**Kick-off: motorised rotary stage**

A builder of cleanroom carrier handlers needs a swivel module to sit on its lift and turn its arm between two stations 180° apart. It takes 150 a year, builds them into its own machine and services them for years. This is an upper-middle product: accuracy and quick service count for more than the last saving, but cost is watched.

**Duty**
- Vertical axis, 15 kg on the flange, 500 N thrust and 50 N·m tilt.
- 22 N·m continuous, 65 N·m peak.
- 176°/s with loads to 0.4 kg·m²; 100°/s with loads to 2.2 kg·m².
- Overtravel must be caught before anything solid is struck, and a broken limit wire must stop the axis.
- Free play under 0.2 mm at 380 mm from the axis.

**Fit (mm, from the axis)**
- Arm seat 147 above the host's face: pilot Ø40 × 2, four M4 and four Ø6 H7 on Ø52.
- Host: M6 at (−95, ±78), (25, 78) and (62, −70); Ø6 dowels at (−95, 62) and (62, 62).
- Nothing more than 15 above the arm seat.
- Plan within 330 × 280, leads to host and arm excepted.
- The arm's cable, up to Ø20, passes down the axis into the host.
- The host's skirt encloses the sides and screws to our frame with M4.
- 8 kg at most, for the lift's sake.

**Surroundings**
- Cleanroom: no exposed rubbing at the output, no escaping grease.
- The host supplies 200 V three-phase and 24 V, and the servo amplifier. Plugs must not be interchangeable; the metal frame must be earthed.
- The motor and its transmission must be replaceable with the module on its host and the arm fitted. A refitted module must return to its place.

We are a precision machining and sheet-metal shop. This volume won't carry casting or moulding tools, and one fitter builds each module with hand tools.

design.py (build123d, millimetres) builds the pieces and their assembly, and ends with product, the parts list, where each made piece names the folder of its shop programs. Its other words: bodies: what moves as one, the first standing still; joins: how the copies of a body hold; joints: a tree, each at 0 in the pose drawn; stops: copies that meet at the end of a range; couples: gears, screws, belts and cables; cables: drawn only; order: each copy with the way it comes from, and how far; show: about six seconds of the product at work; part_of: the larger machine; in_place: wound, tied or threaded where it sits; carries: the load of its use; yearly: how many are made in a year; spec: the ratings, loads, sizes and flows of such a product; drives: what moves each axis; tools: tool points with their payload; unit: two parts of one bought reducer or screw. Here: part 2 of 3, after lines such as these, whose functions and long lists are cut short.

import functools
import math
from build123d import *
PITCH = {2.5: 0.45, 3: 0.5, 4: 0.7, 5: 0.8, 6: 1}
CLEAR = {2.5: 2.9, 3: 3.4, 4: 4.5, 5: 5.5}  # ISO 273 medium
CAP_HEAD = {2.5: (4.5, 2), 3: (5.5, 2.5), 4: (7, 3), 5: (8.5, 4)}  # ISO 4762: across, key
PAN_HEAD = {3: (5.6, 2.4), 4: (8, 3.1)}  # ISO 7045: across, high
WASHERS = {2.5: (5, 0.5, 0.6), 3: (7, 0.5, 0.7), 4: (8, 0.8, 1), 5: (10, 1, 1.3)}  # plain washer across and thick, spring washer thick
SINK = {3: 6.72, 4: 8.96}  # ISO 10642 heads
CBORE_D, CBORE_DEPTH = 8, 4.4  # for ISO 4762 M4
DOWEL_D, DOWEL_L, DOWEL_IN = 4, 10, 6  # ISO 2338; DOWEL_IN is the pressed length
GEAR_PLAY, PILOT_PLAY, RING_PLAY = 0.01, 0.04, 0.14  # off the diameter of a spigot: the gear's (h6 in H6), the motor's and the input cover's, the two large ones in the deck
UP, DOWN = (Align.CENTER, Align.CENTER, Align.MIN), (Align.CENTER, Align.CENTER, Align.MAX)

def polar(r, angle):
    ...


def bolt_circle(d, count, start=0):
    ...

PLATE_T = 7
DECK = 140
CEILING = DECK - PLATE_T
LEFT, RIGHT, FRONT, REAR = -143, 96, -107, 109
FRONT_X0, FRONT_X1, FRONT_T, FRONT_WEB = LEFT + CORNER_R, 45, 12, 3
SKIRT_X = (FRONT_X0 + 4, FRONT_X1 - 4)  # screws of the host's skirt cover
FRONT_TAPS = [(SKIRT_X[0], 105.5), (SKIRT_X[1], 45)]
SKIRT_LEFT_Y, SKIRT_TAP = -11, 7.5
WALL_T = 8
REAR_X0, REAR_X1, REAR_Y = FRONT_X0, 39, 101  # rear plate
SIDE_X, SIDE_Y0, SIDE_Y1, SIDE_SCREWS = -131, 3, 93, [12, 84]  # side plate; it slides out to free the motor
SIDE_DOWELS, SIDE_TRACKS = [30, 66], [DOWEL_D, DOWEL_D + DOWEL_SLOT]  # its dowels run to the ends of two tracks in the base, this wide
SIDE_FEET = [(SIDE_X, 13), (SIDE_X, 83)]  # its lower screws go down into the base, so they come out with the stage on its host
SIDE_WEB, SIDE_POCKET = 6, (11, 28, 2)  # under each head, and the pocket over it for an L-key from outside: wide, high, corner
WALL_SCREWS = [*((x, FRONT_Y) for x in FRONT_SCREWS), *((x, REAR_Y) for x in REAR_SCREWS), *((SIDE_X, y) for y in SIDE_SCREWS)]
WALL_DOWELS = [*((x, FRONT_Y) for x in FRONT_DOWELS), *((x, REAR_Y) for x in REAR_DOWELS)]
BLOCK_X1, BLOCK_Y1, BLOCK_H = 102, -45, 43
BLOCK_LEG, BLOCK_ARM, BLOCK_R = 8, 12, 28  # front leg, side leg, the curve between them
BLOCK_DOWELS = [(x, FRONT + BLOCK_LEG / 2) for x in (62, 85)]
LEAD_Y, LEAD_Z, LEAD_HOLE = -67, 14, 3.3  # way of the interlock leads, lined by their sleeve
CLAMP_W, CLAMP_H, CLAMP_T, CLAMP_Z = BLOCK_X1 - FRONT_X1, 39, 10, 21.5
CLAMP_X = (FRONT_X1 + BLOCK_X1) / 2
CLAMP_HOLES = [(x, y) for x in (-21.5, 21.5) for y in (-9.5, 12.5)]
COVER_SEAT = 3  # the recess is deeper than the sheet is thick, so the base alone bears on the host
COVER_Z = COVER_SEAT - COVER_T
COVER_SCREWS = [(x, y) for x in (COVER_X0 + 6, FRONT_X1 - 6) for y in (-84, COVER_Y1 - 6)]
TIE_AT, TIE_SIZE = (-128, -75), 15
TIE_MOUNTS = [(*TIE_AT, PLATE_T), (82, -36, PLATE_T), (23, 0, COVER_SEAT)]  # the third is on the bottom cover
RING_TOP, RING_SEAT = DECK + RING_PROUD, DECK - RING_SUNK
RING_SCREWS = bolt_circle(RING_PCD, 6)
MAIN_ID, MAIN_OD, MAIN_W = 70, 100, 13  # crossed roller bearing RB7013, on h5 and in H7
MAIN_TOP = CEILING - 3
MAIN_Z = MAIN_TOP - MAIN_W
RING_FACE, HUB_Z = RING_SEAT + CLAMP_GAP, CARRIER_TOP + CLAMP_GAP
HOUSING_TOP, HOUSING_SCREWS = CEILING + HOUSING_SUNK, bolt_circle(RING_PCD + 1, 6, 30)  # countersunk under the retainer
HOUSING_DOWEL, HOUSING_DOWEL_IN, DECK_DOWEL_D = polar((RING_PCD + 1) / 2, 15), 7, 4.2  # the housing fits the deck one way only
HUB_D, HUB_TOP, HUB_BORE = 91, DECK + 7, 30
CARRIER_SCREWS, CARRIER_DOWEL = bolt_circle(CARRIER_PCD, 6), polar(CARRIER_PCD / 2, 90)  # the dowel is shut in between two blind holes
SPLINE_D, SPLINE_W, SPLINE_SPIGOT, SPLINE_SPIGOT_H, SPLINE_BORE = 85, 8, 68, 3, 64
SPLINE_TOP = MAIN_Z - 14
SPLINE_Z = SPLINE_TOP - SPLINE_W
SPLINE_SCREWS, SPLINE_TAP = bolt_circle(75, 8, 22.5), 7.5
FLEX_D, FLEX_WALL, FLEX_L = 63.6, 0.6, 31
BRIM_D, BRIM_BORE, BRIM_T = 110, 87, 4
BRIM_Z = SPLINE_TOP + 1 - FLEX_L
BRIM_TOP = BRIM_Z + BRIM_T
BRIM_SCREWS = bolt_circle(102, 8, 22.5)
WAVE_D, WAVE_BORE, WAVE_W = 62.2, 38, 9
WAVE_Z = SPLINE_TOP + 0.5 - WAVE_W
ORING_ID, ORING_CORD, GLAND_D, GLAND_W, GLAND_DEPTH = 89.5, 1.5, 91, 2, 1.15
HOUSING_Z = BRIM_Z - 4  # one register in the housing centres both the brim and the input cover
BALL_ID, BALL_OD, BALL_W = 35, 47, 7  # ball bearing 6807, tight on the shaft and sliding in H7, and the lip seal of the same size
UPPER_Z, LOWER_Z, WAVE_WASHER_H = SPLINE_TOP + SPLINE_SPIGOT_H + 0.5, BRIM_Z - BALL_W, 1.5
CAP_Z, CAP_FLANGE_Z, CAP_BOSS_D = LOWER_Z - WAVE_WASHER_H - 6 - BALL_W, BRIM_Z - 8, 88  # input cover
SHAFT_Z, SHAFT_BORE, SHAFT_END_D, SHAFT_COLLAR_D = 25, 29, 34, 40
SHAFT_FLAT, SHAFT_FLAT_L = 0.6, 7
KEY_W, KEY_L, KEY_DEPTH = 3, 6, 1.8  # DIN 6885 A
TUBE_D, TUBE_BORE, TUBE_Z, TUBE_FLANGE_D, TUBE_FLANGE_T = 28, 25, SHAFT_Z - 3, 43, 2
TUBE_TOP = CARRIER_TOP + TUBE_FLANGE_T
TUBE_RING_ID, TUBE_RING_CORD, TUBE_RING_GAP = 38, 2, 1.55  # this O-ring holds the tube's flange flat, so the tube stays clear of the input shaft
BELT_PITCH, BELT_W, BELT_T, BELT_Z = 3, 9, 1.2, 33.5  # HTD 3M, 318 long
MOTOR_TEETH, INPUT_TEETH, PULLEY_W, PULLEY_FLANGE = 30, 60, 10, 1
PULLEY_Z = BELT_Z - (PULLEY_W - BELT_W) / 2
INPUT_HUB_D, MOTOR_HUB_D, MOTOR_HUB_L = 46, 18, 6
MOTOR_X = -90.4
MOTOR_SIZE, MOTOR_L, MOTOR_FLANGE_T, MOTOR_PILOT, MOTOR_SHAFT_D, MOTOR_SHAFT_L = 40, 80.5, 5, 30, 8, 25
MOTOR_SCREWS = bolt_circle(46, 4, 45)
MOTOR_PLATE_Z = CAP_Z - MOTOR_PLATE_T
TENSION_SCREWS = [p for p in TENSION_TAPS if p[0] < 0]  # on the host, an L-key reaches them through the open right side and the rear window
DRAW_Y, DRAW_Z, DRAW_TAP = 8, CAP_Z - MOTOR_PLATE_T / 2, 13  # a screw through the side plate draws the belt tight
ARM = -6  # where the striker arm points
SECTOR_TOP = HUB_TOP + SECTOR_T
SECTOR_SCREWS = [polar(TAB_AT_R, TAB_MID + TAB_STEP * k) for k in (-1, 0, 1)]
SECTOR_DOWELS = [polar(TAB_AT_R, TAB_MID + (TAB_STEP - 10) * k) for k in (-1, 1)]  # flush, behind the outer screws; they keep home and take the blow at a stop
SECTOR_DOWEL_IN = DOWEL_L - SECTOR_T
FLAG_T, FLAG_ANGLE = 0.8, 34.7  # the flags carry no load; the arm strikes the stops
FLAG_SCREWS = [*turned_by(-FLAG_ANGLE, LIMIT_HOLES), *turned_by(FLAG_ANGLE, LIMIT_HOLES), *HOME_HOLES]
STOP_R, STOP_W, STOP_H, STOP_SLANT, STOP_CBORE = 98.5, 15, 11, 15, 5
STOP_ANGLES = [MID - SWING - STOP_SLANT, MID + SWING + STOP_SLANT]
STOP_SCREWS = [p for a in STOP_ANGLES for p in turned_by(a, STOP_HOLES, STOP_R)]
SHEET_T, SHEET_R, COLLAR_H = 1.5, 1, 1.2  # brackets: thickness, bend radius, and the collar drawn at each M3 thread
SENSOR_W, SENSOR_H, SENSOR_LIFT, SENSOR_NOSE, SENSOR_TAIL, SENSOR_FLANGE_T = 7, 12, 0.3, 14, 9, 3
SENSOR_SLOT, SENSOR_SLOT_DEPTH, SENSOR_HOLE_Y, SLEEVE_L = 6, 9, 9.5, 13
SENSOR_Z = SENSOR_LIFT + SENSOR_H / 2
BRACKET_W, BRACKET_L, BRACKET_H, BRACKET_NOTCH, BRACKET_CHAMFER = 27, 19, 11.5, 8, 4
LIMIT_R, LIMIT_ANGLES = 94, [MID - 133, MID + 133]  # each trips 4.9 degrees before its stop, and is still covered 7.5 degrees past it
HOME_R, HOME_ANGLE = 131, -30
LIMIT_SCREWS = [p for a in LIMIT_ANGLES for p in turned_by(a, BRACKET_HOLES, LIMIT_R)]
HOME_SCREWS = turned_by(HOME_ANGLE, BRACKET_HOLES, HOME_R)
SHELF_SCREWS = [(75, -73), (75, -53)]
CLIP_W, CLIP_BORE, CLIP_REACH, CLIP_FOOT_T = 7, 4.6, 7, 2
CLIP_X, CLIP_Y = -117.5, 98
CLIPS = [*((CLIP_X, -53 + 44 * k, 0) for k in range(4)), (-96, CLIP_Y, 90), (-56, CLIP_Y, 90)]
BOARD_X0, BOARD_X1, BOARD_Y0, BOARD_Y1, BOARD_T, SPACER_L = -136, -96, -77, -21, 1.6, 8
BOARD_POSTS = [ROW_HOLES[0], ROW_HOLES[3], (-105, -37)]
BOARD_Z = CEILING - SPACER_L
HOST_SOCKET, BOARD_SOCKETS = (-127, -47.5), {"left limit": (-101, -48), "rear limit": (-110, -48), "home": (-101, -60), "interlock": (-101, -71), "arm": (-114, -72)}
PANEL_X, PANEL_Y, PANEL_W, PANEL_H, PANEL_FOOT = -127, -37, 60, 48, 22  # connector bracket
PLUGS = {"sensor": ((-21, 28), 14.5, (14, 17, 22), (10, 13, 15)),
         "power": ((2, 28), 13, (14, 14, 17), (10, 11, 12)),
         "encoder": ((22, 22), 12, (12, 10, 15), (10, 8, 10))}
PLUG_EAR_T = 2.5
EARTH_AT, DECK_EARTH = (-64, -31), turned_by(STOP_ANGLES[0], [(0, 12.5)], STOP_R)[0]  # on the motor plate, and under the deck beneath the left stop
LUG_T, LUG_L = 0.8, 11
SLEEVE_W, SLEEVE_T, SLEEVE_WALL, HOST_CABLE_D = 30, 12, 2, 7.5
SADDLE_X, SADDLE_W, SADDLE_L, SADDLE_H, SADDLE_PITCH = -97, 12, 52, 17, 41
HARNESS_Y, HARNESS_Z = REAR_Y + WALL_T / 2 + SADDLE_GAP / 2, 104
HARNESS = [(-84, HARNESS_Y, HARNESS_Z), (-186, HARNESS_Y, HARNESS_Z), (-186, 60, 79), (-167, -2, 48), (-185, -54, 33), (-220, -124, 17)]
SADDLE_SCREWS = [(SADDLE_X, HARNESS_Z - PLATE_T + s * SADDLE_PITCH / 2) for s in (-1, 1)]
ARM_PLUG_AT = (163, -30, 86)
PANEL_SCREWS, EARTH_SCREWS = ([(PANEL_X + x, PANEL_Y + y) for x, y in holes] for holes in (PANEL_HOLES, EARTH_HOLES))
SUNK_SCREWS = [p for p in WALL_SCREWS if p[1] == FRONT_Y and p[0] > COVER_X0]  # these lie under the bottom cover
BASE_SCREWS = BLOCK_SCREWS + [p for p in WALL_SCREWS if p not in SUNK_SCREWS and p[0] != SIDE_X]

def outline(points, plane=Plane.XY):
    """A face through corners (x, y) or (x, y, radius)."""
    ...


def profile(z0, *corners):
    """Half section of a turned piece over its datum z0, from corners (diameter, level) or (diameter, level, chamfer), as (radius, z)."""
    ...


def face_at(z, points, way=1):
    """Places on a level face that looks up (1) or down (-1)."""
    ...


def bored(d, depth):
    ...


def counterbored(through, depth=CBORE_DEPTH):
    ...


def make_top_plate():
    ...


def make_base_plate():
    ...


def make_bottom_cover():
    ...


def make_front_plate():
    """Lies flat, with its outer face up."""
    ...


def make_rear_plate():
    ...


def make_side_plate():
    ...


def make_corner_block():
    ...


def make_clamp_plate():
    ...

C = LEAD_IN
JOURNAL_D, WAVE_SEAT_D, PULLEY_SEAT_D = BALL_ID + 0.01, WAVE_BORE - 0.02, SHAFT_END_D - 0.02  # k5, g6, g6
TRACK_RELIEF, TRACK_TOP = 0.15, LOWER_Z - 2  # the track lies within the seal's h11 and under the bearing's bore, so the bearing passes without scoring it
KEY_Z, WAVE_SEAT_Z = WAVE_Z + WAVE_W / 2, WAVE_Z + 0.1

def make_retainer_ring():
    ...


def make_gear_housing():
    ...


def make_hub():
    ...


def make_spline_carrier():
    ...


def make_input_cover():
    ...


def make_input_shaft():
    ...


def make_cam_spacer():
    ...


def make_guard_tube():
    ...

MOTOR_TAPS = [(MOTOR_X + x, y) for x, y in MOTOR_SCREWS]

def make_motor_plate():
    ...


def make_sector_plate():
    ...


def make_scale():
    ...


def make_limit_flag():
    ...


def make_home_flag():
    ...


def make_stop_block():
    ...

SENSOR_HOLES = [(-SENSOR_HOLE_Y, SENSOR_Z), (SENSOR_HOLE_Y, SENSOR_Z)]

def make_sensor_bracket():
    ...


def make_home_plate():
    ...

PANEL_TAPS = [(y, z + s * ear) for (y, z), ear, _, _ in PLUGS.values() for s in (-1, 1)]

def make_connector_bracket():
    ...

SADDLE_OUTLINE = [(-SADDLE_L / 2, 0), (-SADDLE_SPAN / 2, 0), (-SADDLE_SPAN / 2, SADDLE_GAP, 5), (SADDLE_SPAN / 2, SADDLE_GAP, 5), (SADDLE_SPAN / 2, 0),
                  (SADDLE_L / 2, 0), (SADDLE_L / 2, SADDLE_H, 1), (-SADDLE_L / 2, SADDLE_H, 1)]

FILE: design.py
def make_sleeve_saddle():
    with BuildPart() as p:
        extrude(outline(SADDLE_OUTLINE), SADDLE_W)
        with Locations(*(Location((s * SADDLE_PITCH / 2, SADDLE_H, SADDLE_W / 2), (-90, 0, 0)) for s in (-1, 1))):
            counterbored(SADDLE_H)
    return p.part


def on_board(x, y):
    """The board hangs with its parts down, turned over about x."""
    return x - BOARD_X0, BOARD_Y1 - y


BOARD_OUTLINE = [(*on_board(x, y), 2) for x, y in ((BOARD_X0, BOARD_Y1), (BOARD_X1, BOARD_Y1), (BOARD_X1, BOARD_Y0), (BOARD_X0, BOARD_Y0))]


def make_junction_board():
    with BuildPart() as p:
        extrude(outline(BOARD_OUTLINE), BOARD_T)
        with face_at(BOARD_T, [on_board(*post) for post in BOARD_POSTS]):
            bored(3.2, BOARD_T)
    return p.part


# ---------------------------------------------------------------- bought pieces
def bearing_race(bore, across, width, edge):
    return outline(profile(0, (bore, 0, edge), (across, 0, edge), (across, width, edge), (bore, width, edge)), Plane.XZ)


MAIN_PCD, ROLLER_D, BALL_PCD, BALL_D, RACE_PLAY = 84, 5, 41, 3.2, 0.06


def roller_way(size):
    """Section of the crossed rollers, a square on its corner."""
    return outline([(MAIN_PCD / 2 + u, MAIN_W / 2 + v) for u, v in bolt_circle(size * math.sqrt(2), 4)], Plane.XZ)


def make_main_inner_ring():
    """With its rollers, which are drawn as one ring"""
    with BuildPart() as p:
        revolve(bearing_race(MAIN_ID, MAIN_PCD - 0.4, MAIN_W, 0.6), Axis.Z)
        revolve(roller_way(ROLLER_D), Axis.Z)
    return p.part


def make_main_outer_ring():
    with BuildPart() as p:
        revolve(bearing_race(MAIN_PCD + 0.4, MAIN_OD, MAIN_W, 0.6), Axis.Z)
        revolve(roller_way(ROLLER_D + RACE_PLAY), Axis.Z, mode=Mode.SUBTRACT)
    return p.part


def make_ball_inner_ring():
    """With its balls, which are drawn as one ring"""
    with BuildPart() as p:
        revolve(bearing_race(BALL_ID, BALL_PCD - 1.4, BALL_W, 0.3), Axis.Z)
        with Locations((0, 0, BALL_W / 2)):
            Torus(BALL_PCD / 2, BALL_D / 2)
    return p.part


def make_ball_outer_ring():
    with BuildPart() as p:
        revolve(bearing_race(BALL_PCD + 1.4, BALL_OD, BALL_W, 0.3), Axis.Z)
        with Locations((0, 0, BALL_W / 2)):
            Torus(BALL_PCD / 2, (BALL_D + RACE_PLAY) / 2, mode=Mode.SUBTRACT)
    return p.part


def lip_seal_section(shaft, seat, width):
    return outline(profile(0, (shaft + 2, 0), (seat, 0, 0.4), (seat, width, 0.4), (seat - 3, width), (seat - 3, 1.5), (shaft + 4, 1.5), (shaft + 3, width - 1), (shaft + 1, width - 1), (shaft, width - 2)), Plane.XZ)


def make_input_seal():
    with BuildPart() as p:
        revolve(lip_seal_section(BALL_ID - TRACK_RELIEF, BALL_OD, BALL_W), Axis.Z)
    return p.part


def make_o_ring(bore=ORING_ID, cord=ORING_CORD):
    with BuildPart() as p:
        Torus((bore + cord) / 2, cord / 2)
    return p.part


def make_wave_washer():
    """Five waves, drawn as the room that they fill when pressed"""
    with BuildPart() as p:
        Cylinder(BALL_OD / 2 - 0.4, WAVE_WASHER_H, align=UP)
        Cylinder(BALL_OD / 2 - 2.6, WAVE_WASHER_H, align=UP, mode=Mode.SUBTRACT)
    return p.part


def make_circular_spline():
    spigot, top = SPLINE_SPIGOT - GEAR_PLAY, SPLINE_W + SPLINE_SPIGOT_H
    with BuildPart() as p:
        revolve(outline(profile(0, (SPLINE_BORE, 0, 0.3), (SPLINE_D, 0, C), (SPLINE_D, SPLINE_W, C), (spigot, SPLINE_W), (spigot, top, 0.3), (SPLINE_BORE, top)), Plane.XZ), Axis.Z)
        with face_at(SPLINE_W, SPLINE_SCREWS):
            bored(CLEAR[4], SPLINE_W)
    return p.part


def make_flexspline():
    brim, bore, web = BRIM_D - GEAR_PLAY, FLEX_D - 2 * FLEX_WALL, BRIM_T / 2
    with BuildPart() as p:
        revolve(outline(profile(0, (BRIM_BORE, 0), (brim, 0, C), (brim, BRIM_T, C), (BRIM_BORE, BRIM_T), (BRIM_BORE, web + FLEX_WALL), (FLEX_D, web + FLEX_WALL, 1), (FLEX_D, FLEX_L), (bore, FLEX_L),
                                (bore, web, 1.3), (BRIM_BORE, web)), Plane.XZ), Axis.Z)
        with face_at(BRIM_T, BRIM_SCREWS):
            bored(CLEAR[4], BRIM_T)
    return p.part


def make_wave_generator():
    """The elliptical cam with its flexible bearing, which enters the flexspline only at its toothed end. Drawn round"""
    with BuildPart() as p:
        revolve(bearing_race(WAVE_BORE, WAVE_D, WAVE_W, C), Axis.Z)
        Box(WAVE_BORE / 2 + KEY_W - KEY_DEPTH + 0.2, KEY_W, WAVE_W, align=(Align.MIN, Align.CENTER, Align.MIN), mode=Mode.SUBTRACT)
    return p.part


def make_key():
    with BuildPart() as p:
        with BuildSketch(Plane.YZ):
            SlotOverall(KEY_L, KEY_W, rotation=90)
        extrude(amount=KEY_W)
    return p.part


def pulley_radius(teeth):
    return teeth * BELT_PITCH / math.tau - 0.38  # HTD 3M: the cords lie 0.38 over the tips


def flanged_teeth(teeth):
    r = pulley_radius(teeth)
    with BuildSketch() as s:
        Circle(r)
        with PolarLocations(r - 0.3, teeth):
            Circle(0.95, mode=Mode.SUBTRACT)
    extrude(s.sketch, PULLEY_W)
    with Locations((0, 0, -PULLEY_FLANGE), (0, 0, PULLEY_W)):
        Cylinder(r + 2.5, PULLEY_FLANGE, align=UP)


INPUT_GRUB_Z, MOTOR_GRUB_Z = SHAFT_Z + 3.5 - PULLEY_Z, -PULLEY_FLANGE - MOTOR_HUB_L / 2
GRUB_ANGLES = (0, 90)


def radial(r, angle, z):
    return Rot(0, 0, angle) * Location((r, 0, z), (0, 90, 0))


def make_input_pulley():
    with BuildPart() as p:
        flanged_teeth(INPUT_TEETH)
        Cylinder(INPUT_HUB_D / 2, PULLEY_Z - SHAFT_Z, align=DOWN)
        Cylinder(SHAFT_END_D / 2, 4 * PULLEY_W, mode=Mode.SUBTRACT)
        with Locations(*(radial(INPUT_HUB_D / 2, a, INPUT_GRUB_Z) for a in GRUB_ANGLES)):
            bored(4, INPUT_HUB_D / 4)
    return p.part


def make_motor_pulley():
    with BuildPart() as p:
        flanged_teeth(MOTOR_TEETH)
        Cylinder(MOTOR_HUB_D / 2, PULLEY_FLANGE + MOTOR_HUB_L, align=DOWN)
        Cylinder(MOTOR_SHAFT_D / 2, 4 * PULLEY_W, mode=Mode.SUBTRACT)
        with Locations(*(radial(MOTOR_HUB_D / 2, a, MOTOR_GRUB_Z) for a in GRUB_ANGLES)):
            bored(3, MOTOR_HUB_D / 3)
    return p.part


def belt_loop(more):
    big, small = pulley_radius(INPUT_TEETH) + more, pulley_radius(MOTOR_TEETH) + more
    lean = 90 + math.degrees(math.asin((big - small) / -MOTOR_X))
    (ax, ay), (bx, by) = polar(big, lean), polar(small, lean)
    with BuildSketch() as s:
        with BuildLine():
            ThreePointArc((ax, -ay), (big, 0), (ax, ay))
            Line((ax, ay), (MOTOR_X + bx, by))
            ThreePointArc((MOTOR_X + bx, by), (MOTOR_X - small, 0), (MOTOR_X + bx, -by))
            Line((MOTOR_X + bx, -by), (ax, -ay))
        make_face()
    return s.sketch


def make_belt():
    """Drawn without its teeth"""
    with BuildPart() as p:
        extrude(belt_loop(BELT_T), BELT_W, dir=(0, 0, 1))
        extrude(belt_loop(0), BELT_W, dir=(0, 0, 1), mode=Mode.SUBTRACT)
    return p.part


POWER_OUTLET, ENCODER_OUTLET, OUTLET_H = 39, 71, 6  # over the motor's face; how far they stand out
ROTOR_D, ROTOR_Z0, ROTOR_Z1, ROTOR_END = 19, 11.6, 56.4, 66


def make_motor_stator():
    with BuildPart() as p:
        with BuildSketch():
            RectangleRounded(MOTOR_SIZE, MOTOR_SIZE, 2)
        extrude(amount=MOTOR_FLANGE_T)
        with BuildSketch():
            Rectangle(MOTOR_SIZE, MOTOR_SIZE)
            Rectangle(MOTOR_SIZE - 2, MOTOR_SIZE - 2, rotation=45, mode=Mode.INTERSECT)
        extrude(amount=MOTOR_L - 18)
        Cylinder(MOTOR_SIZE / 2 - 1.5, MOTOR_L, align=UP)
        fillet(p.faces().sort_by(Axis.Z)[-1].edges(), 2)
        Cylinder((MOTOR_PILOT - PILOT_PLAY) / 2, 2.5, align=DOWN)
        with Locations((0, -MOTOR_SIZE / 2, POWER_OUTLET), Location((-MOTOR_SIZE / 2, 0, ENCODER_OUTLET), (0, 0, 90))):
            Box(12, 2 * OUTLET_H, 12)
        with face_at(MOTOR_FLANGE_T, MOTOR_SCREWS):
            bored(CLEAR[4], MOTOR_FLANGE_T)
        with face_at(ROTOR_END + 1, [(0, 0)]):
            bored(MOTOR_SHAFT_D + 0.06, MOTOR_L)
        with face_at(ROTOR_Z1 + 0.1, [(0, 0)]):
            bored(ROTOR_D + 1, ROTOR_Z1 - ROTOR_Z0 + 0.2)
    return p.part


MOTOR_FLAT = 0.5


def make_motor_rotor():
    with BuildPart() as p:
        revolve(outline(profile(0, (0, -MOTOR_SHAFT_L), (MOTOR_SHAFT_D, -MOTOR_SHAFT_L, C), (MOTOR_SHAFT_D, ROTOR_Z0), (ROTOR_D, ROTOR_Z0), (ROTOR_D, ROTOR_Z1),
                                (MOTOR_SHAFT_D, ROTOR_Z1), (MOTOR_SHAFT_D, ROTOR_END), (0, ROTOR_END)), Plane.XZ), Axis.Z)
        with Locations((MOTOR_SHAFT_D / 2 - MOTOR_FLAT, 0, -5)):
            Box(2, MOTOR_SHAFT_D, MOTOR_SHAFT_L, align=(Align.MIN, Align.CENTER, Align.MAX), mode=Mode.SUBTRACT)
    return p.part


def make_sensor():
    """T-shaped slot sensor; the slot looks toward -x, and the flange bears on x = 0."""
    with BuildPart() as p:
        with Locations((-SENSOR_NOSE, 0, SENSOR_Z)):
            Box(SENSOR_NOSE + SENSOR_TAIL, SENSOR_W, SENSOR_H, align=(Align.MIN, Align.CENTER, Align.CENTER))
            Box(SENSOR_SLOT_DEPTH, SENSOR_W, SENSOR_SLOT, align=(Align.MIN, Align.CENTER, Align.CENTER), mode=Mode.SUBTRACT)
        with BuildSketch(Plane.YZ):
            with Locations((0, SENSOR_Z)):
                RectangleRounded(BRACKET_W - 1, 9, 2)
            with Locations(*SENSOR_HOLES):
                Circle(1.6, mode=Mode.SUBTRACT)
        extrude(amount=-SENSOR_FLANGE_T)
    return p.part


TERMINALS = [SENSOR_Z + 0.6 + 2.5 * k for k in (-1.5, -0.5, 0.5, 1.5)]


def make_sensor_sleeves():
    """Four sleeved terminals, drawn together toward their tie."""
    with BuildPart() as p:
        for z in TERMINALS:
            with BuildSketch(Plane.YZ.offset(SENSOR_TAIL)):
                with Locations((0, z)):
                    Circle(1.3)
            with BuildSketch(Plane.YZ.offset(SENSOR_TAIL + SLEEVE_L)):
                with Locations((0, (z + SENSOR_Z) / 2 + 0.3)):
                    Circle(1.2)
            loft()
    return p.part


def make_cable_clip():
    centre = (-CLIP_REACH, CLIP_BORE / 2 + 1)
    with BuildPart() as p:
        with BuildSketch(Plane.XZ):
            with Locations(centre):
                Circle(CLIP_BORE / 2 + 1)
            with Locations((-CLIP_REACH, 0)):
                Rectangle(CLIP_REACH + CLIP_W / 2 + 0.5, CLIP_FOOT_T, align=Align.MIN)
            with Locations(centre):
                Circle(CLIP_BORE / 2, mode=Mode.SUBTRACT)
        extrude(amount=CLIP_W / 2, both=True)
        with face_at(CLIP_FOOT_T, [(0, 0)]):
            bored(CLEAR[3], CLIP_FOOT_T)
    return p.part


def make_tie_mount():
    with BuildPart() as p:
        with BuildSketch():
            RectangleRounded(TIE_SIZE, TIE_SIZE, 1.5)
        extrude(amount=1.5)
        Box(8, 8, 4, align=UP)
        with Locations((0, 0, 1.5)):
            Box(10, 4, 1.4, align=UP, mode=Mode.SUBTRACT)
    return p.part


def make_panel_connector(kind="sensor"):
    """A keyed plug latched in its panel socket; the ears bear on x = 0."""
    _, ear, body, stub = PLUGS[kind]
    with BuildPart() as p:
        Box(*body, align=(Align.MAX, Align.CENTER, Align.CENTER))
        chamfer(p.edges().filter_by(Axis.Z).group_by(Axis.X)[0], 1.5)
        Box(*stub, align=(Align.MIN, Align.CENTER, Align.CENTER))
        with Locations((-body[0], 0, 0)):
            Box(3, 5, 12)
        with BuildSketch(Plane.YZ):
            SlotCenterToCenter(2 * ear, 8, rotation=90)
            with Locations((0, -ear), (0, ear)):
                Circle(1.6, mode=Mode.SUBTRACT)
        extrude(amount=-PLUG_EAR_T)
    return p.part


def make_arm_plug():
    """JST PH, 10 ways; the wires enter from below."""
    with BuildPart() as p:
        Box(21.8, 4.5, 5)
        with Locations((0, 0, -2)):
            Box(22.6, 5.4, 1)
        with Locations((0, 0, 2.5)), GridLocations(2, 0, 10, 1):
            Box(1.1, 1.6, 4, mode=Mode.SUBTRACT)
    return p.part


HOST_PLUG = (26, 16, 34)


def make_host_plug():
    with BuildPart() as p:
        Box(*HOST_PLUG, align=(Align.MIN, Align.CENTER, Align.CENTER))
        chamfer(p.edges().filter_by(Axis.X), 2)
        with Locations((HOST_PLUG[0], 0, 0)):
            Box(14, HOST_PLUG[1] - 5, HOST_PLUG[2] - 7, mode=Mode.SUBTRACT)
    return p.part


def make_earth_lug():
    with BuildPart() as p:
        Cylinder(3.5, LUG_T, align=UP)
        Box(3.4, LUG_L, LUG_T, align=(Align.CENTER, Align.MAX, Align.MIN))
        with Locations((0, -6, 0)):
            Box(3.4, 5, 3, align=(Align.CENTER, Align.MAX, Align.MIN))
        with face_at(LUG_T, [(0, 0)]):
            bored(3.2, LUG_T)
    return p.part


def make_spacer():
    with BuildPart() as p:
        with BuildSketch():
            RegularPolygon(2.75, 6, major_radius=False)
        extrude(amount=SPACER_L)
        Cylinder(1.5, 6, align=DOWN)
        with face_at(SPACER_L, [(0, 0)]):
            bored(3, 6)
    return p.part


def make_dowel():
    with BuildPart() as p:
        Cylinder(DOWEL_D / 2, DOWEL_L, align=UP)
        chamfer(p.edges().filter_by(GeomType.CIRCLE), 0.4)
    return p.part


def washer_stack(m):
    return sum(WASHERS[m][1:])


@functools.cache
def screw(head, m, length, washers=False):
    """A "cap", "pan", "button", "sunk" or "grub" screw, with or without captive washers; it bears on z = 0."""
    seat, tip = washer_stack(m) if washers else 0, 0.12 * m
    across, high = {"cap": (CAP_HEAD[m][0], m), "pan": PAN_HEAD.get(m), "button": (1.9 * m, 0.55 * m), "sunk": (SINK.get(m), 0), "grub": (m, 0)}[head]
    r, top = across / 2, seat + high
    rim = {"cap": [(m / 2, seat), (r, seat), (r, top, 0.1 * m)], "pan": [(m / 2, seat), (r, seat), (r, top, 0.55 * high)],
           "button": [(m / 2, 0), (r, 0), (r, 0.15 * high), (0.75 * r, 0.75 * high, r / 2), (0.42 * r, top)], "sunk": [(m / 2, m / 2 - r), (r, 0)], "grub": [(r, 0)]}[head]
    with BuildPart() as p:
        revolve(outline([(0, seat - length), (m / 2 - tip, seat - length), (m / 2, seat - length + tip), *rim, (0, top)], Plane.XZ), Axis.Z)
        if washers:
            Cylinder(WASHERS[m][0] / 2, WASHERS[m][1], align=UP)
            Cylinder(r + 0.2, seat - 0.15, align=UP)
        with BuildSketch(Plane.XY.offset(top)):
            if head == "pan":
                Rectangle(m, 0.22 * m)
                Rectangle(0.22 * m, m)
            else:
                RegularPolygon({"cap": CAP_HEAD[m][1], "grub": m / 2}.get(head, 0.5 * m + 0.5) / 2, 6, major_radius=False)
        extrude(amount=-0.4 * m, mode=Mode.SUBTRACT)
    return p.part


# ---------------------------------------------------------------- cable ways
def way(corners, radius, step=30):
    """Places and directions along straight runs that are joined by bends of that radius, or of what the runs leave room for."""
    p = [Vector(c) for c in corners]
    runs = [b - a for a, b in zip(p, p[1:])]
    turns = [0, *(math.radians(a.get_angle(b)) for a, b in zip(runs, runs[1:])), 0]
    want = [radius * math.tan(t / 2) for t in turns]
    room = [min(1, 0.98 * run.length / max(a + b, 1e-9)) for run, a, b in zip(runs, want, want[1:])]
    places = [(p[0], runs[0].normalized())]
    for k in range(1, len(p) - 1):
        a, b, cut = runs[k - 1].normalized(), runs[k].normalized(), want[k] * min(room[k - 1], room[k])
        inward, r, count = (b - a * a.dot(b)).normalized(), cut / math.tan(turns[k] / 2), math.ceil(math.degrees(turns[k]) / step)
        for t in (turns[k] * n / count for n in range(count + 1)):
            places.append((p[k] - a * cut + (a * math.sin(t) + inward * (1 - math.cos(t))) * r, a * math.cos(t) + inward * math.sin(t)))
    places.append((p[-1], runs[-1].normalized()))
    return [q for q, after in zip(places, places[1:]) if (q[0] - after[0]).length > 1.5 or q is places[0]] + places[-1:]


def evenly(places, count):
    curve = Edge.make_spline([p for p, _ in places], [d for _, d in places])
    return [(curve.position_at(k / (count - 1)), curve.tangent_at(k / (count - 1))) for k in range(count)]


def upright(direction):
    return (Vector(0, 0, 1) - direction * direction.Z).normalized()


HARNESS_WAY = evenly(way(HARNESS, 45), 30)


def make_harness_sleeve():
    with BuildPart() as p:
        for wall, mode in ((0, Mode.ADD), (SLEEVE_WALL, Mode.SUBTRACT)):
            for place, direction in HARNESS_WAY:
                with BuildSketch(Plane(place - Vector(HARNESS[0]), upright(direction), direction)):
                    SlotOverall(SLEEVE_W - 2 * wall, SLEEVE_T - 2 * wall)
            loft(mode=mode)
    return p.part


def cable(d, finish, places):
    return {"d": d, "finish": finish, "through": [["frame", [round(v, 2) for v in p], [round(v, 3) for v in t]] for p, t in places]}


def bundle(d, finishes, places, twist=0):
    """Wires that lie close round one way; twist: degrees a millimetre."""
    spread, wires, run = 0.51 * d / math.sin(math.pi / len(finishes)), [[] for _ in finishes], 0
    side = Plane((0, 0, 0), z_dir=places[0][1]).x_dir
    for (p, t), (before, _) in zip(places, [places[0], *places]):
        side, run = (side - t * side.dot(t)).normalized(), run + (p - before).length
        for k, wire in enumerate(wires):
            u, v = polar(spread, 360 * k / len(wires) + twist * run)
            out = side * u + t.cross(side) * v
            wire.append((p + out, (t + t.cross(out) * math.radians(twist)).normalized()))
    return [cable(d, finish, wire) for finish, wire in zip(finishes, wires)]


def at(points, z, way=1):
    return face_at(z, points, way).local_locations


TABLE = Rot(0, 0, ARM)
FRONT_PLACE = Location((0, FRONT + FRONT_T, PLATE_T), (90, 0, 0))
REAR_PLACE = Location((0, REAR_Y + WALL_T / 2, PLATE_T), (90, 0, 0))
CLAMP_PLACE = Location((CLAMP_X, FRONT, CLAMP_Z), (90, 0, 0))
SENSOR_PLACES = [*(Rot(0, 0, a) * Pos(LIMIT_R, 0, DECK) for a in LIMIT_ANGLES), Rot(0, 0, HOME_ANGLE) * Pos(HOME_R, 0, DECK + SHEET_T)]
PANEL_PLACE = Pos(PANEL_X, PANEL_Y, PLATE_T)
LUG_PLACES = [*(Location((x, y, PLATE_T + SHEET_T), (0, 0, 90)) for x, y in EARTH_SCREWS), Location((*DECK_EARTH, CEILING), (180, 0, 0)), Pos(*EARTH_AT, CAP_Z)]
MOTOR_PLACE = Pos(MOTOR_X, 0, CAP_Z)
HOST_PLACE = Plane(HARNESS_WAY[-1][0] + Vector(HARNESS_WAY[-1][1].X, HARNESS_WAY[-1][1].Y, 0) * 4, (HARNESS_WAY[-1][1].X, HARNESS_WAY[-1][1].Y, 0), (0, 0, 1)).location
ARM_PLUG_PLACE = Location(ARM_PLUG_AT, (0, 11, 0))

if __name__ == "__main__":
    dowel, o_ring, stop_block, limit_flag, clip, spacer = make_dowel(), make_o_ring(), make_stop_block(), make_limit_flag(), make_cable_clip(), make_spacer()
    ball_inner, ball_outer, lug, tie_mount = make_ball_inner_ring(), make_ball_outer_ring(), make_earth_lug(), make_tie_mount()
    bracket, sensor, sleeves = make_sensor_bracket(), make_sensor(), make_sensor_sleeves()
    assembly = Compound(children=[
        Location((0, 0, 0)) * make_base_plate(),  # Base plate-1
        Location((0, 0, CEILING)) * make_top_plate(),  # Top plate-1
        FRONT_PLACE * make_front_plate(),  # Front plate-1
        REAR_PLACE * make_rear_plate(),  # Rear plate-1
        Plane((SIDE_X - WALL_T / 2, 0, PLATE_T), (0, 1, 0), (1, 0, 0)).location * make_side_plate(),  # Side plate-1
        Location((0, 0, PLATE_T)) * make_corner_block(),  # Corner block-1
        CLAMP_PLACE * make_clamp_plate(),  # Clamp plate-1
        Location((0, 0, COVER_Z)) * make_bottom_cover(),  # Bottom cover-1
        *[place * dowel for z in (PLATE_T + DOWEL_IN - DOWEL_L, CEILING - DOWEL_IN) for place in at(WALL_DOWELS, z)],  # Dowel
        TABLE * Location((*CARRIER_DOWEL, HUB_Z + DOWEL_IN - DOWEL_L)) * dowel,  # Dowel-9
        *[TABLE * place * dowel for place in at(SECTOR_DOWELS, HUB_TOP - SECTOR_DOWEL_IN)],  # Dowel
        Location((*HOUSING_DOWEL, HOUSING_TOP - HOUSING_DOWEL_IN)) * dowel,  # Dowel-12
        *[place * dowel for place in at([*((SIDE_X, y) for y in SIDE_DOWELS), *BLOCK_DOWELS], PLATE_T + DOWEL_IN - DOWEL_L)],  # Dowel
        *[place * screw("cap", 4, 10) for place in at(WALL_SCREWS, DECK - CBORE_DEPTH)],  # Deck screw
        *[place * screw("sunk", 4, 16) for place in at(BASE_SCREWS, 0, -1)],  # Base screw
        *[place * screw("sunk", 4, 12) for place in at(SUNK_SCREWS, COVER_SEAT, -1)],  # Short base screw
        *[place * screw("cap", 4, 12) for place in at(SIDE_FEET, PLATE_T + SIDE_WEB)],  # Side screw
        *[place * screw("sunk", 3, 6) for place in at(COVER_SCREWS, COVER_Z, -1)],  # Cover screw
        *[CLAMP_PLACE * place * screw("cap", 5, 20, True) for place in at(CLAMP_HOLES, CLAMP_T)],  # Clamp screw
        *[Location((x, FRONT, DECK - PLATE_T / 2), (90, 0, 0)) * screw("pan", 4, 6) for x in SKIRT_X],  # Skirt screw

        Location((LEFT, SKIRT_LEFT_Y, DECK - PLATE_T / 2), (0, -90, 0)) * screw("pan", 4, 6),  # Skirt screw-3
        FRONT_PLACE * Location((*FRONT_TAPS[1], FRONT_T)) * screw("pan", 4, 6),  # Skirt screw-4

        Location((0, 0, MAIN_TOP)) * make_retainer_ring(),  # Retainer ring-1
        *[place * screw("cap", 4, 16) for place in at(RING_SCREWS, RING_TOP - CBORE_DEPTH)],  # Retainer screw
        Location((0, 0, HOUSING_Z)) * make_gear_housing(),  # Gear housing-1
        *[place * screw("sunk", 4, 12) for place in at(HOUSING_SCREWS, RING_SEAT)],  # Housing screw
        Location((0, 0, MAIN_Z)) * make_main_outer_ring(),  # Main outer ring-1
        Location((0, 0, MAIN_Z)) * make_main_inner_ring(),  # Main inner ring-1
        TABLE * Location((0, 0, HUB_Z)) * make_hub(),  # Hub-1
        Location((0, 0, TUBE_Z)) * make_guard_tube(),  # Guard tube-1
        Location((0, 0, TUBE_TOP + TUBE_RING_GAP / 2)) * make_o_ring(TUBE_RING_ID, TUBE_RING_CORD),  # Tube O-ring-1
        TABLE * Location((0, 0, SPLINE_TOP)) * make_spline_carrier(),  # Spline carrier-1
        *[TABLE * place * screw("cap", 4, 20) for place in at(CARRIER_SCREWS, UPPER_Z + CBORE_DEPTH, -1)],  # Carrier screw
        TABLE * Location((0, 0, SPLINE_Z)) * make_circular_spline(),  # Circular spline-1
        *[TABLE * place * screw("cap", 4, 14) for place in at(SPLINE_SCREWS, SPLINE_Z, -1)],  # Spline screw
        Location((0, 0, BRIM_Z)) * make_flexspline(),  # Flexspline-1
        Location((0, 0, WAVE_Z)) * make_wave_generator(),  # Wave generator-1
        Location((WAVE_BORE / 2 - KEY_DEPTH, 0, KEY_Z)) * make_key(),  # Key-1
        Location((0, 0, SHAFT_Z)) * make_input_shaft(),  # Input shaft-1
        Location((0, 0, BRIM_Z)) * make_cam_spacer(),  # Cam spacer-1
        *[Location((0, 0, z)) * ball_inner for z in (UPPER_Z, LOWER_Z)],  # Ball inner ring
        *[Location((0, 0, z)) * ball_outer for z in (UPPER_Z, LOWER_Z)],  # Ball outer ring
        Location((0, 0, LOWER_Z - WAVE_WASHER_H)) * make_wave_washer(),  # Wave washer-1
        *[Location((0, 0, z)) * o_ring for z in (BRIM_TOP + GLAND_DEPTH / 2, BRIM_Z - GLAND_DEPTH / 2)],  # O-ring
        Location((0, 0, CAP_Z)) * make_input_cover(),  # Input cover-1
        Location((0, 0, CAP_Z)) * make_input_seal(),  # Input seal-1
        *[place * screw("cap", 4, 20) for place in at(BRIM_SCREWS, CAP_FLANGE_Z, -1)],  # Brim screw

        Location((0, 0, MOTOR_PLATE_Z)) * make_motor_plate(),  # Motor plate-1
        *[place * screw("cap", 4, 16, True) for place in at(TENSION_SCREWS, MOTOR_PLATE_Z, -1)],  # Tension screw
        Location((SIDE_X - WALL_T / 2, DRAW_Y, DRAW_Z), (0, -90, 0)) * screw("cap", 3, 25, True),  # Draw screw-1
        MOTOR_PLACE * make_motor_stator(),  # Motor stator-1
        MOTOR_PLACE * make_motor_rotor(),  # Motor rotor-1
        *[place * screw("cap", 4, 10) for place in at(MOTOR_TAPS, CAP_Z + MOTOR_FLANGE_T)],  # Motor screw
        Location((MOTOR_X, 0, PULLEY_Z)) * make_motor_pulley(),  # Motor pulley-1
        *[Pos(MOTOR_X, 0, PULLEY_Z) * radial(MOTOR_SHAFT_D / 2 - flat + 5, a, MOTOR_GRUB_Z) * screw("grub", 3, 5) for a, flat in zip(GRUB_ANGLES, (MOTOR_FLAT, 0))],  # Motor set screw
        Location((0, 0, PULLEY_Z)) * make_input_pulley(),  # Input pulley-1
        *[radial(d / 2 + 6, a, PULLEY_Z + INPUT_GRUB_Z) * screw("grub", 4, 6) for a, d in zip(GRUB_ANGLES, (SHAFT_END_D - 2 * SHAFT_FLAT, PULLEY_SEAT_D))],  # Input set screw
        Location((0, 0, BELT_Z)) * make_belt(),  # Belt-1

        TABLE * Location((0, 0, HUB_TOP)) * make_sector_plate(),  # Sector plate-1
        *[TABLE * place * screw("button", 4, 10) for place in at(SECTOR_SCREWS, SECTOR_TOP)],  # Sector screw
        TABLE * Location((0, 0, SECTOR_TOP)) * make_scale(),  # Scale-1
        *[TABLE * Location((0, 0, SECTOR_TOP), (0, 0, s * FLAG_ANGLE)) * limit_flag for s in (-1, 1)],  # Limit flag
        TABLE * Location((0, 0, SECTOR_TOP)) * make_home_flag(),  # Home flag-1
        *[TABLE * place * screw("cap", 2.5, 4, True) for place in at(FLAG_SCREWS, SECTOR_TOP + FLAG_T)],  # Flag screw
        *[Rot(0, 0, a) * Location((STOP_R, 0, DECK)) * stop_block for a in STOP_ANGLES],  # Stop block
        *[place * screw("cap", 4, 12) for place in at(STOP_SCREWS, DECK + STOP_H - STOP_CBORE)],  # Stop screw
        Location((0, 0, DECK)) * make_home_plate(),  # Home plate-1
        *[place * screw("cap", 3, 8, True) for place in at(SHELF_SCREWS, DECK + SHEET_T)],  # Plate screw
        *[place * bracket for place in SENSOR_PLACES],  # Sensor bracket
        *[place * sensor for place in SENSOR_PLACES],  # Sensor
        *[place * sleeves for place in SENSOR_PLACES],  # Sensor sleeves
        *[place * Location((-SENSOR_FLANGE_T, y, z), (0, -90, 0)) * screw("pan", 3, 6) for place in SENSOR_PLACES for y, z in SENSOR_HOLES],  # Sensor screw
        *[place * screw("pan", 3, 8, True) for place in at(LIMIT_SCREWS, DECK + SHEET_T)],  # Bracket screw
        *[place * screw("pan", 3, 6, True) for place in at(HOME_SCREWS, DECK + 2 * SHEET_T)],  # Home screw

        *[Location((x, y, DECK), (0, 0, a)) * clip for x, y, a in CLIPS],  # Cable clip
        *[Location((x, y, DECK + CLIP_FOOT_T)) * screw("pan", 3, 8, True) for x, y, _ in CLIPS],  # Clip screw
        *[place * spacer for place in at(BOARD_POSTS, CEILING, -1)],  # Spacer
        Location((BOARD_X0, BOARD_Y1, BOARD_Z), (180, 0, 0)) * make_junction_board(),  # Junction board-1
        *[place * screw("pan", 3, 6) for place in at(BOARD_POSTS, BOARD_Z - BOARD_T, -1)],  # Board screw
        PANEL_PLACE * make_connector_bracket(),  # Connector bracket-1
        *[place * screw("cap", 3, 8, True) for place in at(PANEL_SCREWS, PLATE_T + SHEET_T)],  # Plate screw
        PANEL_PLACE * Location((0, *PLUGS["sensor"][0])) * make_panel_connector(),  # Panel connector-1
        PANEL_PLACE * Location((0, *PLUGS["power"][0])) * make_panel_connector("power"),  # Power connector-1
        PANEL_PLACE * Location((0, *PLUGS["encoder"][0])) * make_panel_connector("encoder"),  # Encoder connector-1
        *[PANEL_PLACE * Location((-PLUG_EAR_T, y, z), (0, -90, 0)) * screw("pan", 3, 6) for y, z in PANEL_TAPS],  # Connector screw
        *[place * lug for place in LUG_PLACES],  # Earth lug
        *[place * Location((0, 0, LUG_T)) * screw("cap", 3, 8, True) for place in LUG_PLACES],  # Earth screw
        *[Location(place) * tie_mount for place in TIE_MOUNTS],  # Tie mount
        Location(HARNESS[0]) * make_harness_sleeve(),  # Harness sleeve-1
        Plane((SADDLE_X - SADDLE_W / 2, REAR_Y + WALL_T / 2, HARNESS_Z), (0, 0, -1), (1, 0, 0)).location * make_sleeve_saddle(),  # Sleeve saddle-1
        *[REAR_PLACE * place * screw("cap", 4, 20) for place in at(SADDLE_SCREWS, CBORE_DEPTH - SADDLE_H, -1)],  # Saddle screw
        HOST_PLACE * make_host_plug(),  # Host plug-1
        ARM_PLUG_PLACE * make_arm_plug(),  # Arm plug-1
    ])


# ---------------------------------------------------------------- the product
def made(folder, material, finish):
    return {"folder": folder, "material": material, "finish": finish}


def unit(name, material, finish, grams, **more):
    return {"bought": name, "material": material, "finish": finish, "grams": grams, **more}


def thread(male, m, start, end):
    return {"male": male, "d": m, "pitch": PITCH[m], "from": list(start), "to": list(end)}


def sems(head, m, length, grams, washer="plain"):
    return unit(f"{head} sems screw M{m}x{length} A2 with captive spring and {washer} washer", "stainless steel 304", "stainless steel", grams, threads=[thread(True, m, (0, 0, 0), (0, 0, washer_stack(m) - length))])


def steel(name):
    return {"bought": name, "finish": "stainless steel"}


def grub_threads(m, hub, bore, z):
    return [thread(False, m, (*polar(hub / 2, a), z), (*polar(bore / 2, a), z)) for a in GRUB_ANGLES]


def copies(name, last, first=1):
    return [f"{name}-{k}" for k in range(first, last + 1)]


def put(names, side=None, travel=30):
    return {"put": [names] if isinstance(names, str) else names, **({"from": list(side), "travel": travel} if side else {})}


def sensor_steps(k):
    inward = (*polar(-1, (*LIMIT_ANGLES, HOME_ANGLE)[k - 1]), 0)
    return {"group": f"sensor {k}", "steps": [put(f"Sensor bracket-{k}"), put([f"Sensor-{k}", f"Sensor sleeves-{k}"], ABOVE), put(copies("Sensor screw", 2 * k, 2 * k - 1), inward, 20)]}


def lead_from(k, out):
    """Where the wires leave a sensor's sleeves, and a point that far on."""
    return [tuple((SENSOR_PLACES[k] * Pos(SENSOR_TAIL + SLEEVE_L + more, 0, SENSOR_Z + 0.6)).position) for more in (0, out)]


def lead_to(socket, drop):
    """A point that far under a socket of the board, and its mouth."""
    return [(*BOARD_SOCKETS[socket], SOCKET_MOUTH - more) for more in (drop, 0)]


def plug_mouth(kind, side):
    """Where the wires leave a plug: on top (1) or below (-1)."""
    (y, z), _, body, _ = PLUGS[kind]
    return PANEL_X - body[0] + 4.5, PANEL_Y + y, PLATE_T + z + side * body[2] / 2


def plug_back(kind, out=0):
    """The back of a connector's stub, or a point that far on."""
    (y, z), _, _, stub = PLUGS[kind]
    return PANEL_X + stub[0] + out, PANEL_Y + y, PLATE_T + z


def lug_tail(k, out):
    """A point that far from an earth lug's crimp, and the crimp."""
    return [tuple((LUG_PLACES[k] * Pos(0, -LUG_L - more, 1.6)).position) for more in (out, 0)]


def tie(centre, along, d, finish):
    """A cable tie round a bundle d across."""
    plane = Plane(centre, z_dir=along)
    return cable(1, finish, [(plane.from_local_coords(polar(d / 2 + 0.5, a)), plane.x_dir.rotate(Axis((0, 0, 0), along), a + 90)) for a in range(0, 361, 45)])


def ribbon_wire(k):
    y, z, x = HOST_SOCKET[1] + 2.5 * (k - 4.5), BOARD_Z - BOARD_T - 3, LEFT - 12.5 + 1.5 * k
    end = Vector(plug_mouth("sensor", 1)) + (0, 1.5 * (k - 4.5), 0)
    return way([(BOARD_X0, y, z), (x, y, z), (x, y * 0.6 - 22, 90), end + (0, 0, 14), end], 6 + 0.8 * (9 - k))


def host_cable(k, kind):
    """From the host's plug through the sleeve and the rear plate, down to the back of a connector."""
    lift, x, floor_x, floor_y = 8.5 * (1 - k), -37 - 8.5 * k, -43 - 8.5 * k, (-66, -52, -40)[k]
    sleeved = [(p + upright(t) * lift, -t) for p, t in HARNESS_WAY[::-1]]
    start = sleeved[0][0] - sleeved[0][1] * 4
    inside = [tuple(sleeved[-1][0]), (x, HARNESS_Y, HARNESS_Z + lift), (x, 62 + 2 * k, HARNESS_Z + lift - 8), (floor_x, 62 + 2 * k, 12), (floor_x, floor_y, 12), plug_back(kind, 9), plug_back(kind)]
    return [(start, sleeved[0][1]), *sleeved[:-1], *way(inside, 3.1 * HOST_CABLE_D)]


ABOVE, BELOW = (0, 0, 1), (0, 0, -1)
SOCKET_MOUTH = BOARD_Z - BOARD_T - 7
WIRE_X, WIRE_Y, WIRE_Z = CLIP_X - CLIP_REACH, CLIP_Y - CLIP_REACH, DECK + CLIP_BORE / 2 + 1
RED, BLACK, BLUE, WHITE, YELLOW, EARTH = "#d8454f plastic", "black plastic", "#2a5caa plastic", "white plastic", "#e5c822 plastic", "#8aa832 plastic"
RAINBOW = [f"{colour} plastic" for colour in ("#c8352b", "#e27a22", "#e5c822", "#23875a", "#2456a6", "#6b3f8c", "#8d8d8d", "#ececec", "#1b1b1b", "#6b3b26")]
ALU, STAINLESS, STEEL_SHEET, NICKEL, ANODISED = "aluminium 6061-T6", "stainless steel 304", "steel DC01", "nickel", "#26282a anodised"  # the threads and seats of the frame's screws are masked, for the earth
GEAR = "strain wave gear set, hat type, size 25, ratio 50, 39 N m rated"
MAIN = "crossed roller bearing RB7013UU 70x100x13"
BALL = "ball bearing 6807-2RZ C3 35x47x7"
MOTOR = "AC servo motor 200 V 150 W, 40 mm flange, 0.48 N m, 3000 rpm, with encoder"
SENSOR = "slot photomicrosensor 24 V 35 mA NPN, T shape, with sleeved leads"
POWER_FROM, ENCODER_FROM, EARTH_D = plug_mouth("power", -1), plug_mouth("encoder", 1), 1.8
POWER_LOOPS = [POWER_FROM, (*POWER_FROM[:2], 14.5), (-130, -66, 14.5), (-124, -90, 15), (-141, -93, 20), (-137, -72, 29), (-104, -72, 29), (-106, -76, 46), (-128, -76, 43), (-142, -85, 68), (-134, -86, 90)]
REAR_LEAD = [lead_from(1, 0)[0], (-41, 126, 152.6)]
ARM_SLEEVE = [(84, -40, 119), (108, -30, 111), (136, -30, 91)]

# Rails. The servo amplifier with its fuses and overload trip, the 24 V supply and the stop button belong to the host; its stop button brakes the motor at peak torque, then cuts the amplifier's power.
#   Motor, 200 V three-phase, 1.6 A rated, 3.5 A at the torque limit: host plug, 4 x 0.75 mm2 cable, Power connector-1, blue and white wires of 0.5 mm2 to the motor.
#   Earth, 0.75 mm2 throughout, one lug to a screw: the host's core ends on Earth lug-2, ahead of the plugs. Its screw bonds the bracket and the base's bare thread.
#     Earth lug-1 feeds Earth lug-4 under the deck; Earth lug-3 feeds the power connector's leading pin, then Earth lug-5 on the motor plate, and the motor.
#   Encoder, 5 V 0.2 A from the amplifier: host plug, shielded cable, Encoder connector-1, black lead to the motor's end cap.
#   Sensors, 24 V 0.3 A: host plug, 10-core cable, Panel connector-1, rainbow ribbon, J1 and the 0.5 A fuse on the junction board. From there:
#     J2 left limit and J3 rear limit by red and black wires, to the amplifier's overtravel inputs; J4 home by the black cable;
#     J5 interlock by the red and black pair and the two thin leads; J6 the arm's sleeved branch with its loose plug.
#   The axis is upright and has no brake. The host's skirt cover guards the belt.
cables = [
    *bundle(1.6, (RED, BLACK, RED), way([*lead_from(0, 8), (-104, -62, 147), (-113, -75, WIRE_Z), (WIRE_X, -68, WIRE_Z), (WIRE_X, WIRE_Y, WIRE_Z), (-46, WIRE_Y, WIRE_Z), (-50, 119, 150), (-48, 119, 130), (-32, 119, 111),
                                          (-32, 88, 111), (-37, 76, 125), (-61, 48, 121), (-55, 22, 104), (-55, -36, 104), (-101, -48, 103), lead_to("left limit", 0)[1]], 8)),
    cable(2.2, YELLOW, way([(-110, -46, 148.5), (-115, -60, 148)], 8)),
    *bundle(1.6, (RED, BLACK, RED), way([*REAR_LEAD, (-38, 126, 128), (-27, 125, 107), (-27, 84, 107), (-31, 69, 122), (-53, 47, 117), (-51, 26, 96), (-54, -42, 96), *lead_to("rear limit", 20)], 8)),
    cable(3.8, WHITE, way([REAR_LEAD[0], (-37.1, 120.1, 150.2)], 8)),
    *bundle(1.2, (RED, BLACK, RED), way([*lead_from(2, 5), (130, -90, 144), (120, -83, 135), (102, -62, 136.5), (92, -60, 127), (70, -62, 122), (66, -52, 122), (74, -46.5, 122)], 5.5)),
    cable(3.6, "black rubber", way([(74, -46.5, 122), (130, -22, 122), (120.5, -49, 157), (103.5, -80, 157), (96, -96, 141), (102, -93, 120), (94, -80, 96), (92, -57, 55), (56, -48, 48),
                                    (20, -72, 62), (-70, -72, 92), *lead_to("home", 22)], 12)),
    *bundle(1.3, ("#8c1f24 plastic", BLACK), way([*lead_to("interlock", 10)[::-1], (-84, -84, 106), (-66, -86, 127), (76, -76, 127), (81, -70, 97), (71, -70, 86), (58, -70, 104), (48, -76, 88), (62, -72, 76),
                                                  (72, -74, 48), (82, -78, 32), (76, LEAD_Y, LEAD_Z), (BLOCK_X1 + 2, LEAD_Y, LEAD_Z)], 8)),
    cable(3, "black rubber", way([(BLOCK_X1 - BLOCK_ARM - 3, LEAD_Y, LEAD_Z), (113, LEAD_Y, LEAD_Z), (112, -92, 12), (121, -102, 10)], 10)),
    *(cable(0.8, BLACK, way([(121, -102, 10), (129, -112, 7), (129 + s, -134, 1), (119 + 1.5 * s, -156, 0.5)], 25)) for s in (0, 3.5)),
    *(cable(1.5, colour, ribbon_wire(k)) for k, colour in enumerate(RAINBOW)),
    *bundle(1.6, (BLUE, WHITE, BLUE), way([*POWER_LOOPS, (-112, -76, 96), (MOTOR_X, -52, CAP_Z + POWER_OUTLET), (MOTOR_X, -MOTOR_SIZE / 2 - OUTLET_H, CAP_Z + POWER_OUTLET)], 14)),
    cable(EARTH_D, EARTH, way([*((x - 3, y - 1, z) for x, y, z in POWER_LOOPS[:-1]), (-134, -87, 92), (-118, -80, 112), (-80, -80, 90), *lug_tail(4, 24)], 14)),
    cable(EARTH_D, EARTH, way([*lug_tail(4, 12)[::-1], (MOTOR_X + 4, -46, CAP_Z + POWER_OUTLET), (MOTOR_X + 4, -MOTOR_SIZE / 2 - OUTLET_H, CAP_Z + POWER_OUTLET)], 8)),
    cable(EARTH_D, EARTH, way([Vector(plug_back("power", 3)) - (0, 0, 3.5), (-104, -36, 24), (-93.5, -37, 20), *lug_tail(1, 6.5)], 6)),
    cable(EARTH_D, EARTH, way([Vector(plug_back("power")) + (0, 4.5, -4), (-110, -30, 31), (-106, -28, 22), (-93.5, -28, 22), *lug_tail(2, 6.5)], 6)),
    cable(EARTH_D, EARTH, way([*lug_tail(0, 8)[::-1], (-96, -53, 40), (-78, -58, 70), (-74, -56, 112), *lug_tail(3, 10)], 7)),
    cable(1, BLACK, way([(TIE_AT[0] + x, TIE_AT[1], PLATE_T + z) for x, z in ((0, 2.2), (-7.2, 2.2), (-7.2, 10.3), (7.2, 10.3), (7.2, 2.2), (0, 2.2))], 3.1)),
    *(tie(lead_from(k, 1)[1], polar(1, angle), 6, WHITE) for k, angle in ((0, LIMIT_ANGLES[0]), (2, HOME_ANGLE))),
    cable(4, "black rubber", way([ENCODER_FROM, (*ENCODER_FROM[:2], 80), (-135, -4, CAP_Z + ENCODER_OUTLET), (MOTOR_X - MOTOR_SIZE / 2 - OUTLET_H, 0, CAP_Z + ENCODER_OUTLET)], 14)),
    *(cable(HOST_CABLE_D, "black rubber", host_cable(k, kind)) for k, kind in enumerate(PLUGS)),
    *bundle(1.5, (BLUE, BLUE), evenly(way([*lead_to("arm", 22)[::-1], (-70, -84, 70), (-20, -85, 73), (20, -85, 88), (62, -50, 125), ARM_SLEEVE[0]], 20), 56), 16),
    cable(3.5, "grey plastic", way([*lead_to("arm", 16)[::-1], (-80, -80, 100), (-45, -78, 120), (40, -68, 120), (62, -49, 126), *ARM_SLEEVE, (147, -30, 81)], 12)),
    cable(11, "black rubber", way(ARM_SLEEVE, 36)),
    tie(Vector(ARM_SLEEVE[1]) + (Vector(ARM_SLEEVE[2]) - ARM_SLEEVE[1]) * 0.5, Vector(ARM_SLEEVE[2]) - ARM_SLEEVE[1], 11, BLACK),
    cable(1, BLACK, way([(145, -30, 82.5), (155, -30, 73.5), (168, -30, 77)], 8)),  # a spare core, with its end sleeved
    cable(3, "black rubber", way([(168, -30, 77), (175.5, -30, 76.5)], 8)),
    *(cable(1, colour, way([(145, -30, 82.5), (151 + 1.6 * k, -30, 75 - 0.3 * k), tuple((ARM_PLUG_PLACE * Pos(3.6 * k - 7, 0, -8)).position), tuple((ARM_PLUG_PLACE * Pos(3.6 * k - 7, 0, -2.5)).position)], 4))
      for k, colour in enumerate((RED, "#6b3b26 plastic", BLACK, RED, "#6b3b26 plastic"))),
]

product = {
    "name": "Motorized rotary stage",
    "yearly": 150,
    "part_of": "cleanroom carrier handler",
    "pieces": {
        "Base plate": made("base_plate", ALU, ANODISED),
        "Top plate": made("top_plate", ALU, NICKEL),
        "Front plate": made("front_plate", ALU, ANODISED),
        "Rear plate": made("rear_plate", ALU, ANODISED),
        "Side plate": made("side_plate", ALU, ANODISED),
        "Corner block": made("corner_block", ALU, ANODISED),
        "Clamp plate": made("clamp_plate", ALU, "aluminium"),
        "Bottom cover": made("bottom_cover", "aluminium 5052-H32", "aluminium"),
        "Retainer ring": made("retainer_ring", ALU, NICKEL),
        "Gear housing": made("gear_housing", ALU, ANODISED),
        "Hub": made("hub", ALU, NICKEL),
        "Spline carrier": made("spline_carrier", ALU, "aluminium"),
        "Input cover": made("input_cover", ALU, ANODISED),
        "Input shaft": made("input_shaft", "alloy steel 42CrMo4", "blackened steel"),
        "Cam spacer": made("cam_spacer", ALU, "aluminium"),
        "Guard tube": made("guard_tube", "acetal (POM)", "dark grey plastic"),
        "Motor plate": made("motor_plate", ALU, NICKEL),
        "Sector plate": made("sector_plate", STAINLESS, "stainless steel"),
        "Scale": made("scale", "ABS", "white plastic"),
        "Limit flag": made("limit_flag", STAINLESS, "stainless steel"),
        "Home flag": made("home_flag", STAINLESS, "stainless steel"),
        "Stop block": made("stop_block", "acetal (POM)", "#35353a plastic"),
        "Sensor bracket": made("sensor_bracket", STEEL_SHEET, NICKEL),
        "Home plate": made("home_plate", STAINLESS, "stainless steel"),
        "Connector bracket": made("connector_bracket", STEEL_SHEET, NICKEL),
        "Sleeve saddle": made("sleeve_saddle", ALU, ANODISED),
        "Junction board": made("junction_board", "FR4", "green plastic"),
        "Main outer ring": unit(MAIN, "bearing steel 100Cr6", "steel", 200),
        "Main inner ring": unit(MAIN, "bearing steel 100Cr6", "steel", 150),
        "Circular spline": unit(GEAR, "ductile iron", "blackened steel", 140),
        "Flexspline": unit(GEAR, "alloy steel 42CrMo4", "steel", 140),
        "Wave generator": unit(GEAR, "bearing steel 100Cr6", "steel", 120),
        "Ball inner ring": unit(BALL, "bearing steel 100Cr6", "steel", 11),
        "Ball outer ring": unit(BALL, "bearing steel 100Cr6", "steel", 17),
        "Wave washer": unit("wave spring washer 46.2x41.8x0.5, 2.7 free, 130 N at 1.5 mm", "spring steel", "blackened steel", 1),
        "Input seal": unit("rotary shaft lip seal FKM 35x47x7", "rubber FKM", "#5a3a2a rubber", 8),
        "O-ring": {"bought": f"ORING {ORING_ID}x{ORING_CORD}", "material": "rubber FKM", "finish": "black rubber"},
        "Tube O-ring": {"bought": f"ORING {TUBE_RING_ID}x{TUBE_RING_CORD}", "material": "rubber FKM", "finish": "black rubber"},
        "Key": unit("parallel key DIN 6885 A 3x3x6", "steel C45", "steel", 0.5),
        "Motor stator": unit(MOTOR, "aluminium A380", "black paint", 385),
        "Motor rotor": unit(MOTOR, "steel C45", "steel", 115),
        "Motor pulley": unit("timing pulley HTD 3M, 30 teeth, flanged, bore 8", ALU, "aluminium", 20, threads=grub_threads(3, MOTOR_HUB_D, MOTOR_SHAFT_D, MOTOR_GRUB_Z)),
        "Input pulley": unit("timing pulley HTD 3M, 60 teeth, flanged, bore 34", ALU, "aluminium", 66, threads=grub_threads(4, INPUT_HUB_D, SHAFT_END_D, INPUT_GRUB_Z)),
        "Belt": unit("timing belt HTD 318-3M-9", "rubber CR", "black rubber", 7),
        "Sensor": unit(SENSOR, "PBT-GF30", BLACK, 4),
        "Sensor sleeves": unit(SENSOR, "PVC", WHITE, 1),
        "Cable clip": unit("nylon P-clip 4.6", "PA6", "#e6e3dc plastic", 0.5),
        "Tie mount": unit("self-adhesive cable tie mount 15x15", "PA6", WHITE, 1),
        "Panel connector": unit("keyed panel connector with latched plug, 10 ways at 2.5 mm pitch, 50 V 3 A", "PA6", "#e4dcc0 plastic", 8),
        "Power connector": unit("keyed panel connector with latched plug, 4 ways at 5 mm pitch, leading earth pin, 300 V 10 A", "PA6-GF30 V0", "#e4dcc0 plastic", 7),
        "Encoder connector": unit("keyed panel connector with latched plug, 8 ways at 2 mm pitch, 50 V 2 A", "PA6", "#e4dcc0 plastic", 4),
        "Arm plug": unit("connector plug JST PHR-10", "PA6", WHITE, 1),
        "Host plug": unit("keyed cable connector plug, 24 ways, 250 V 5 A", "PBT-GF30", BLACK, 20),
        "Harness sleeve": unit("flat cable sleeve 30x12", "rubber CR", "#202022 rubber", 60),
        "Earth lug": unit("ring terminal M3 for the earth wire", "copper", "tin", 0.5),
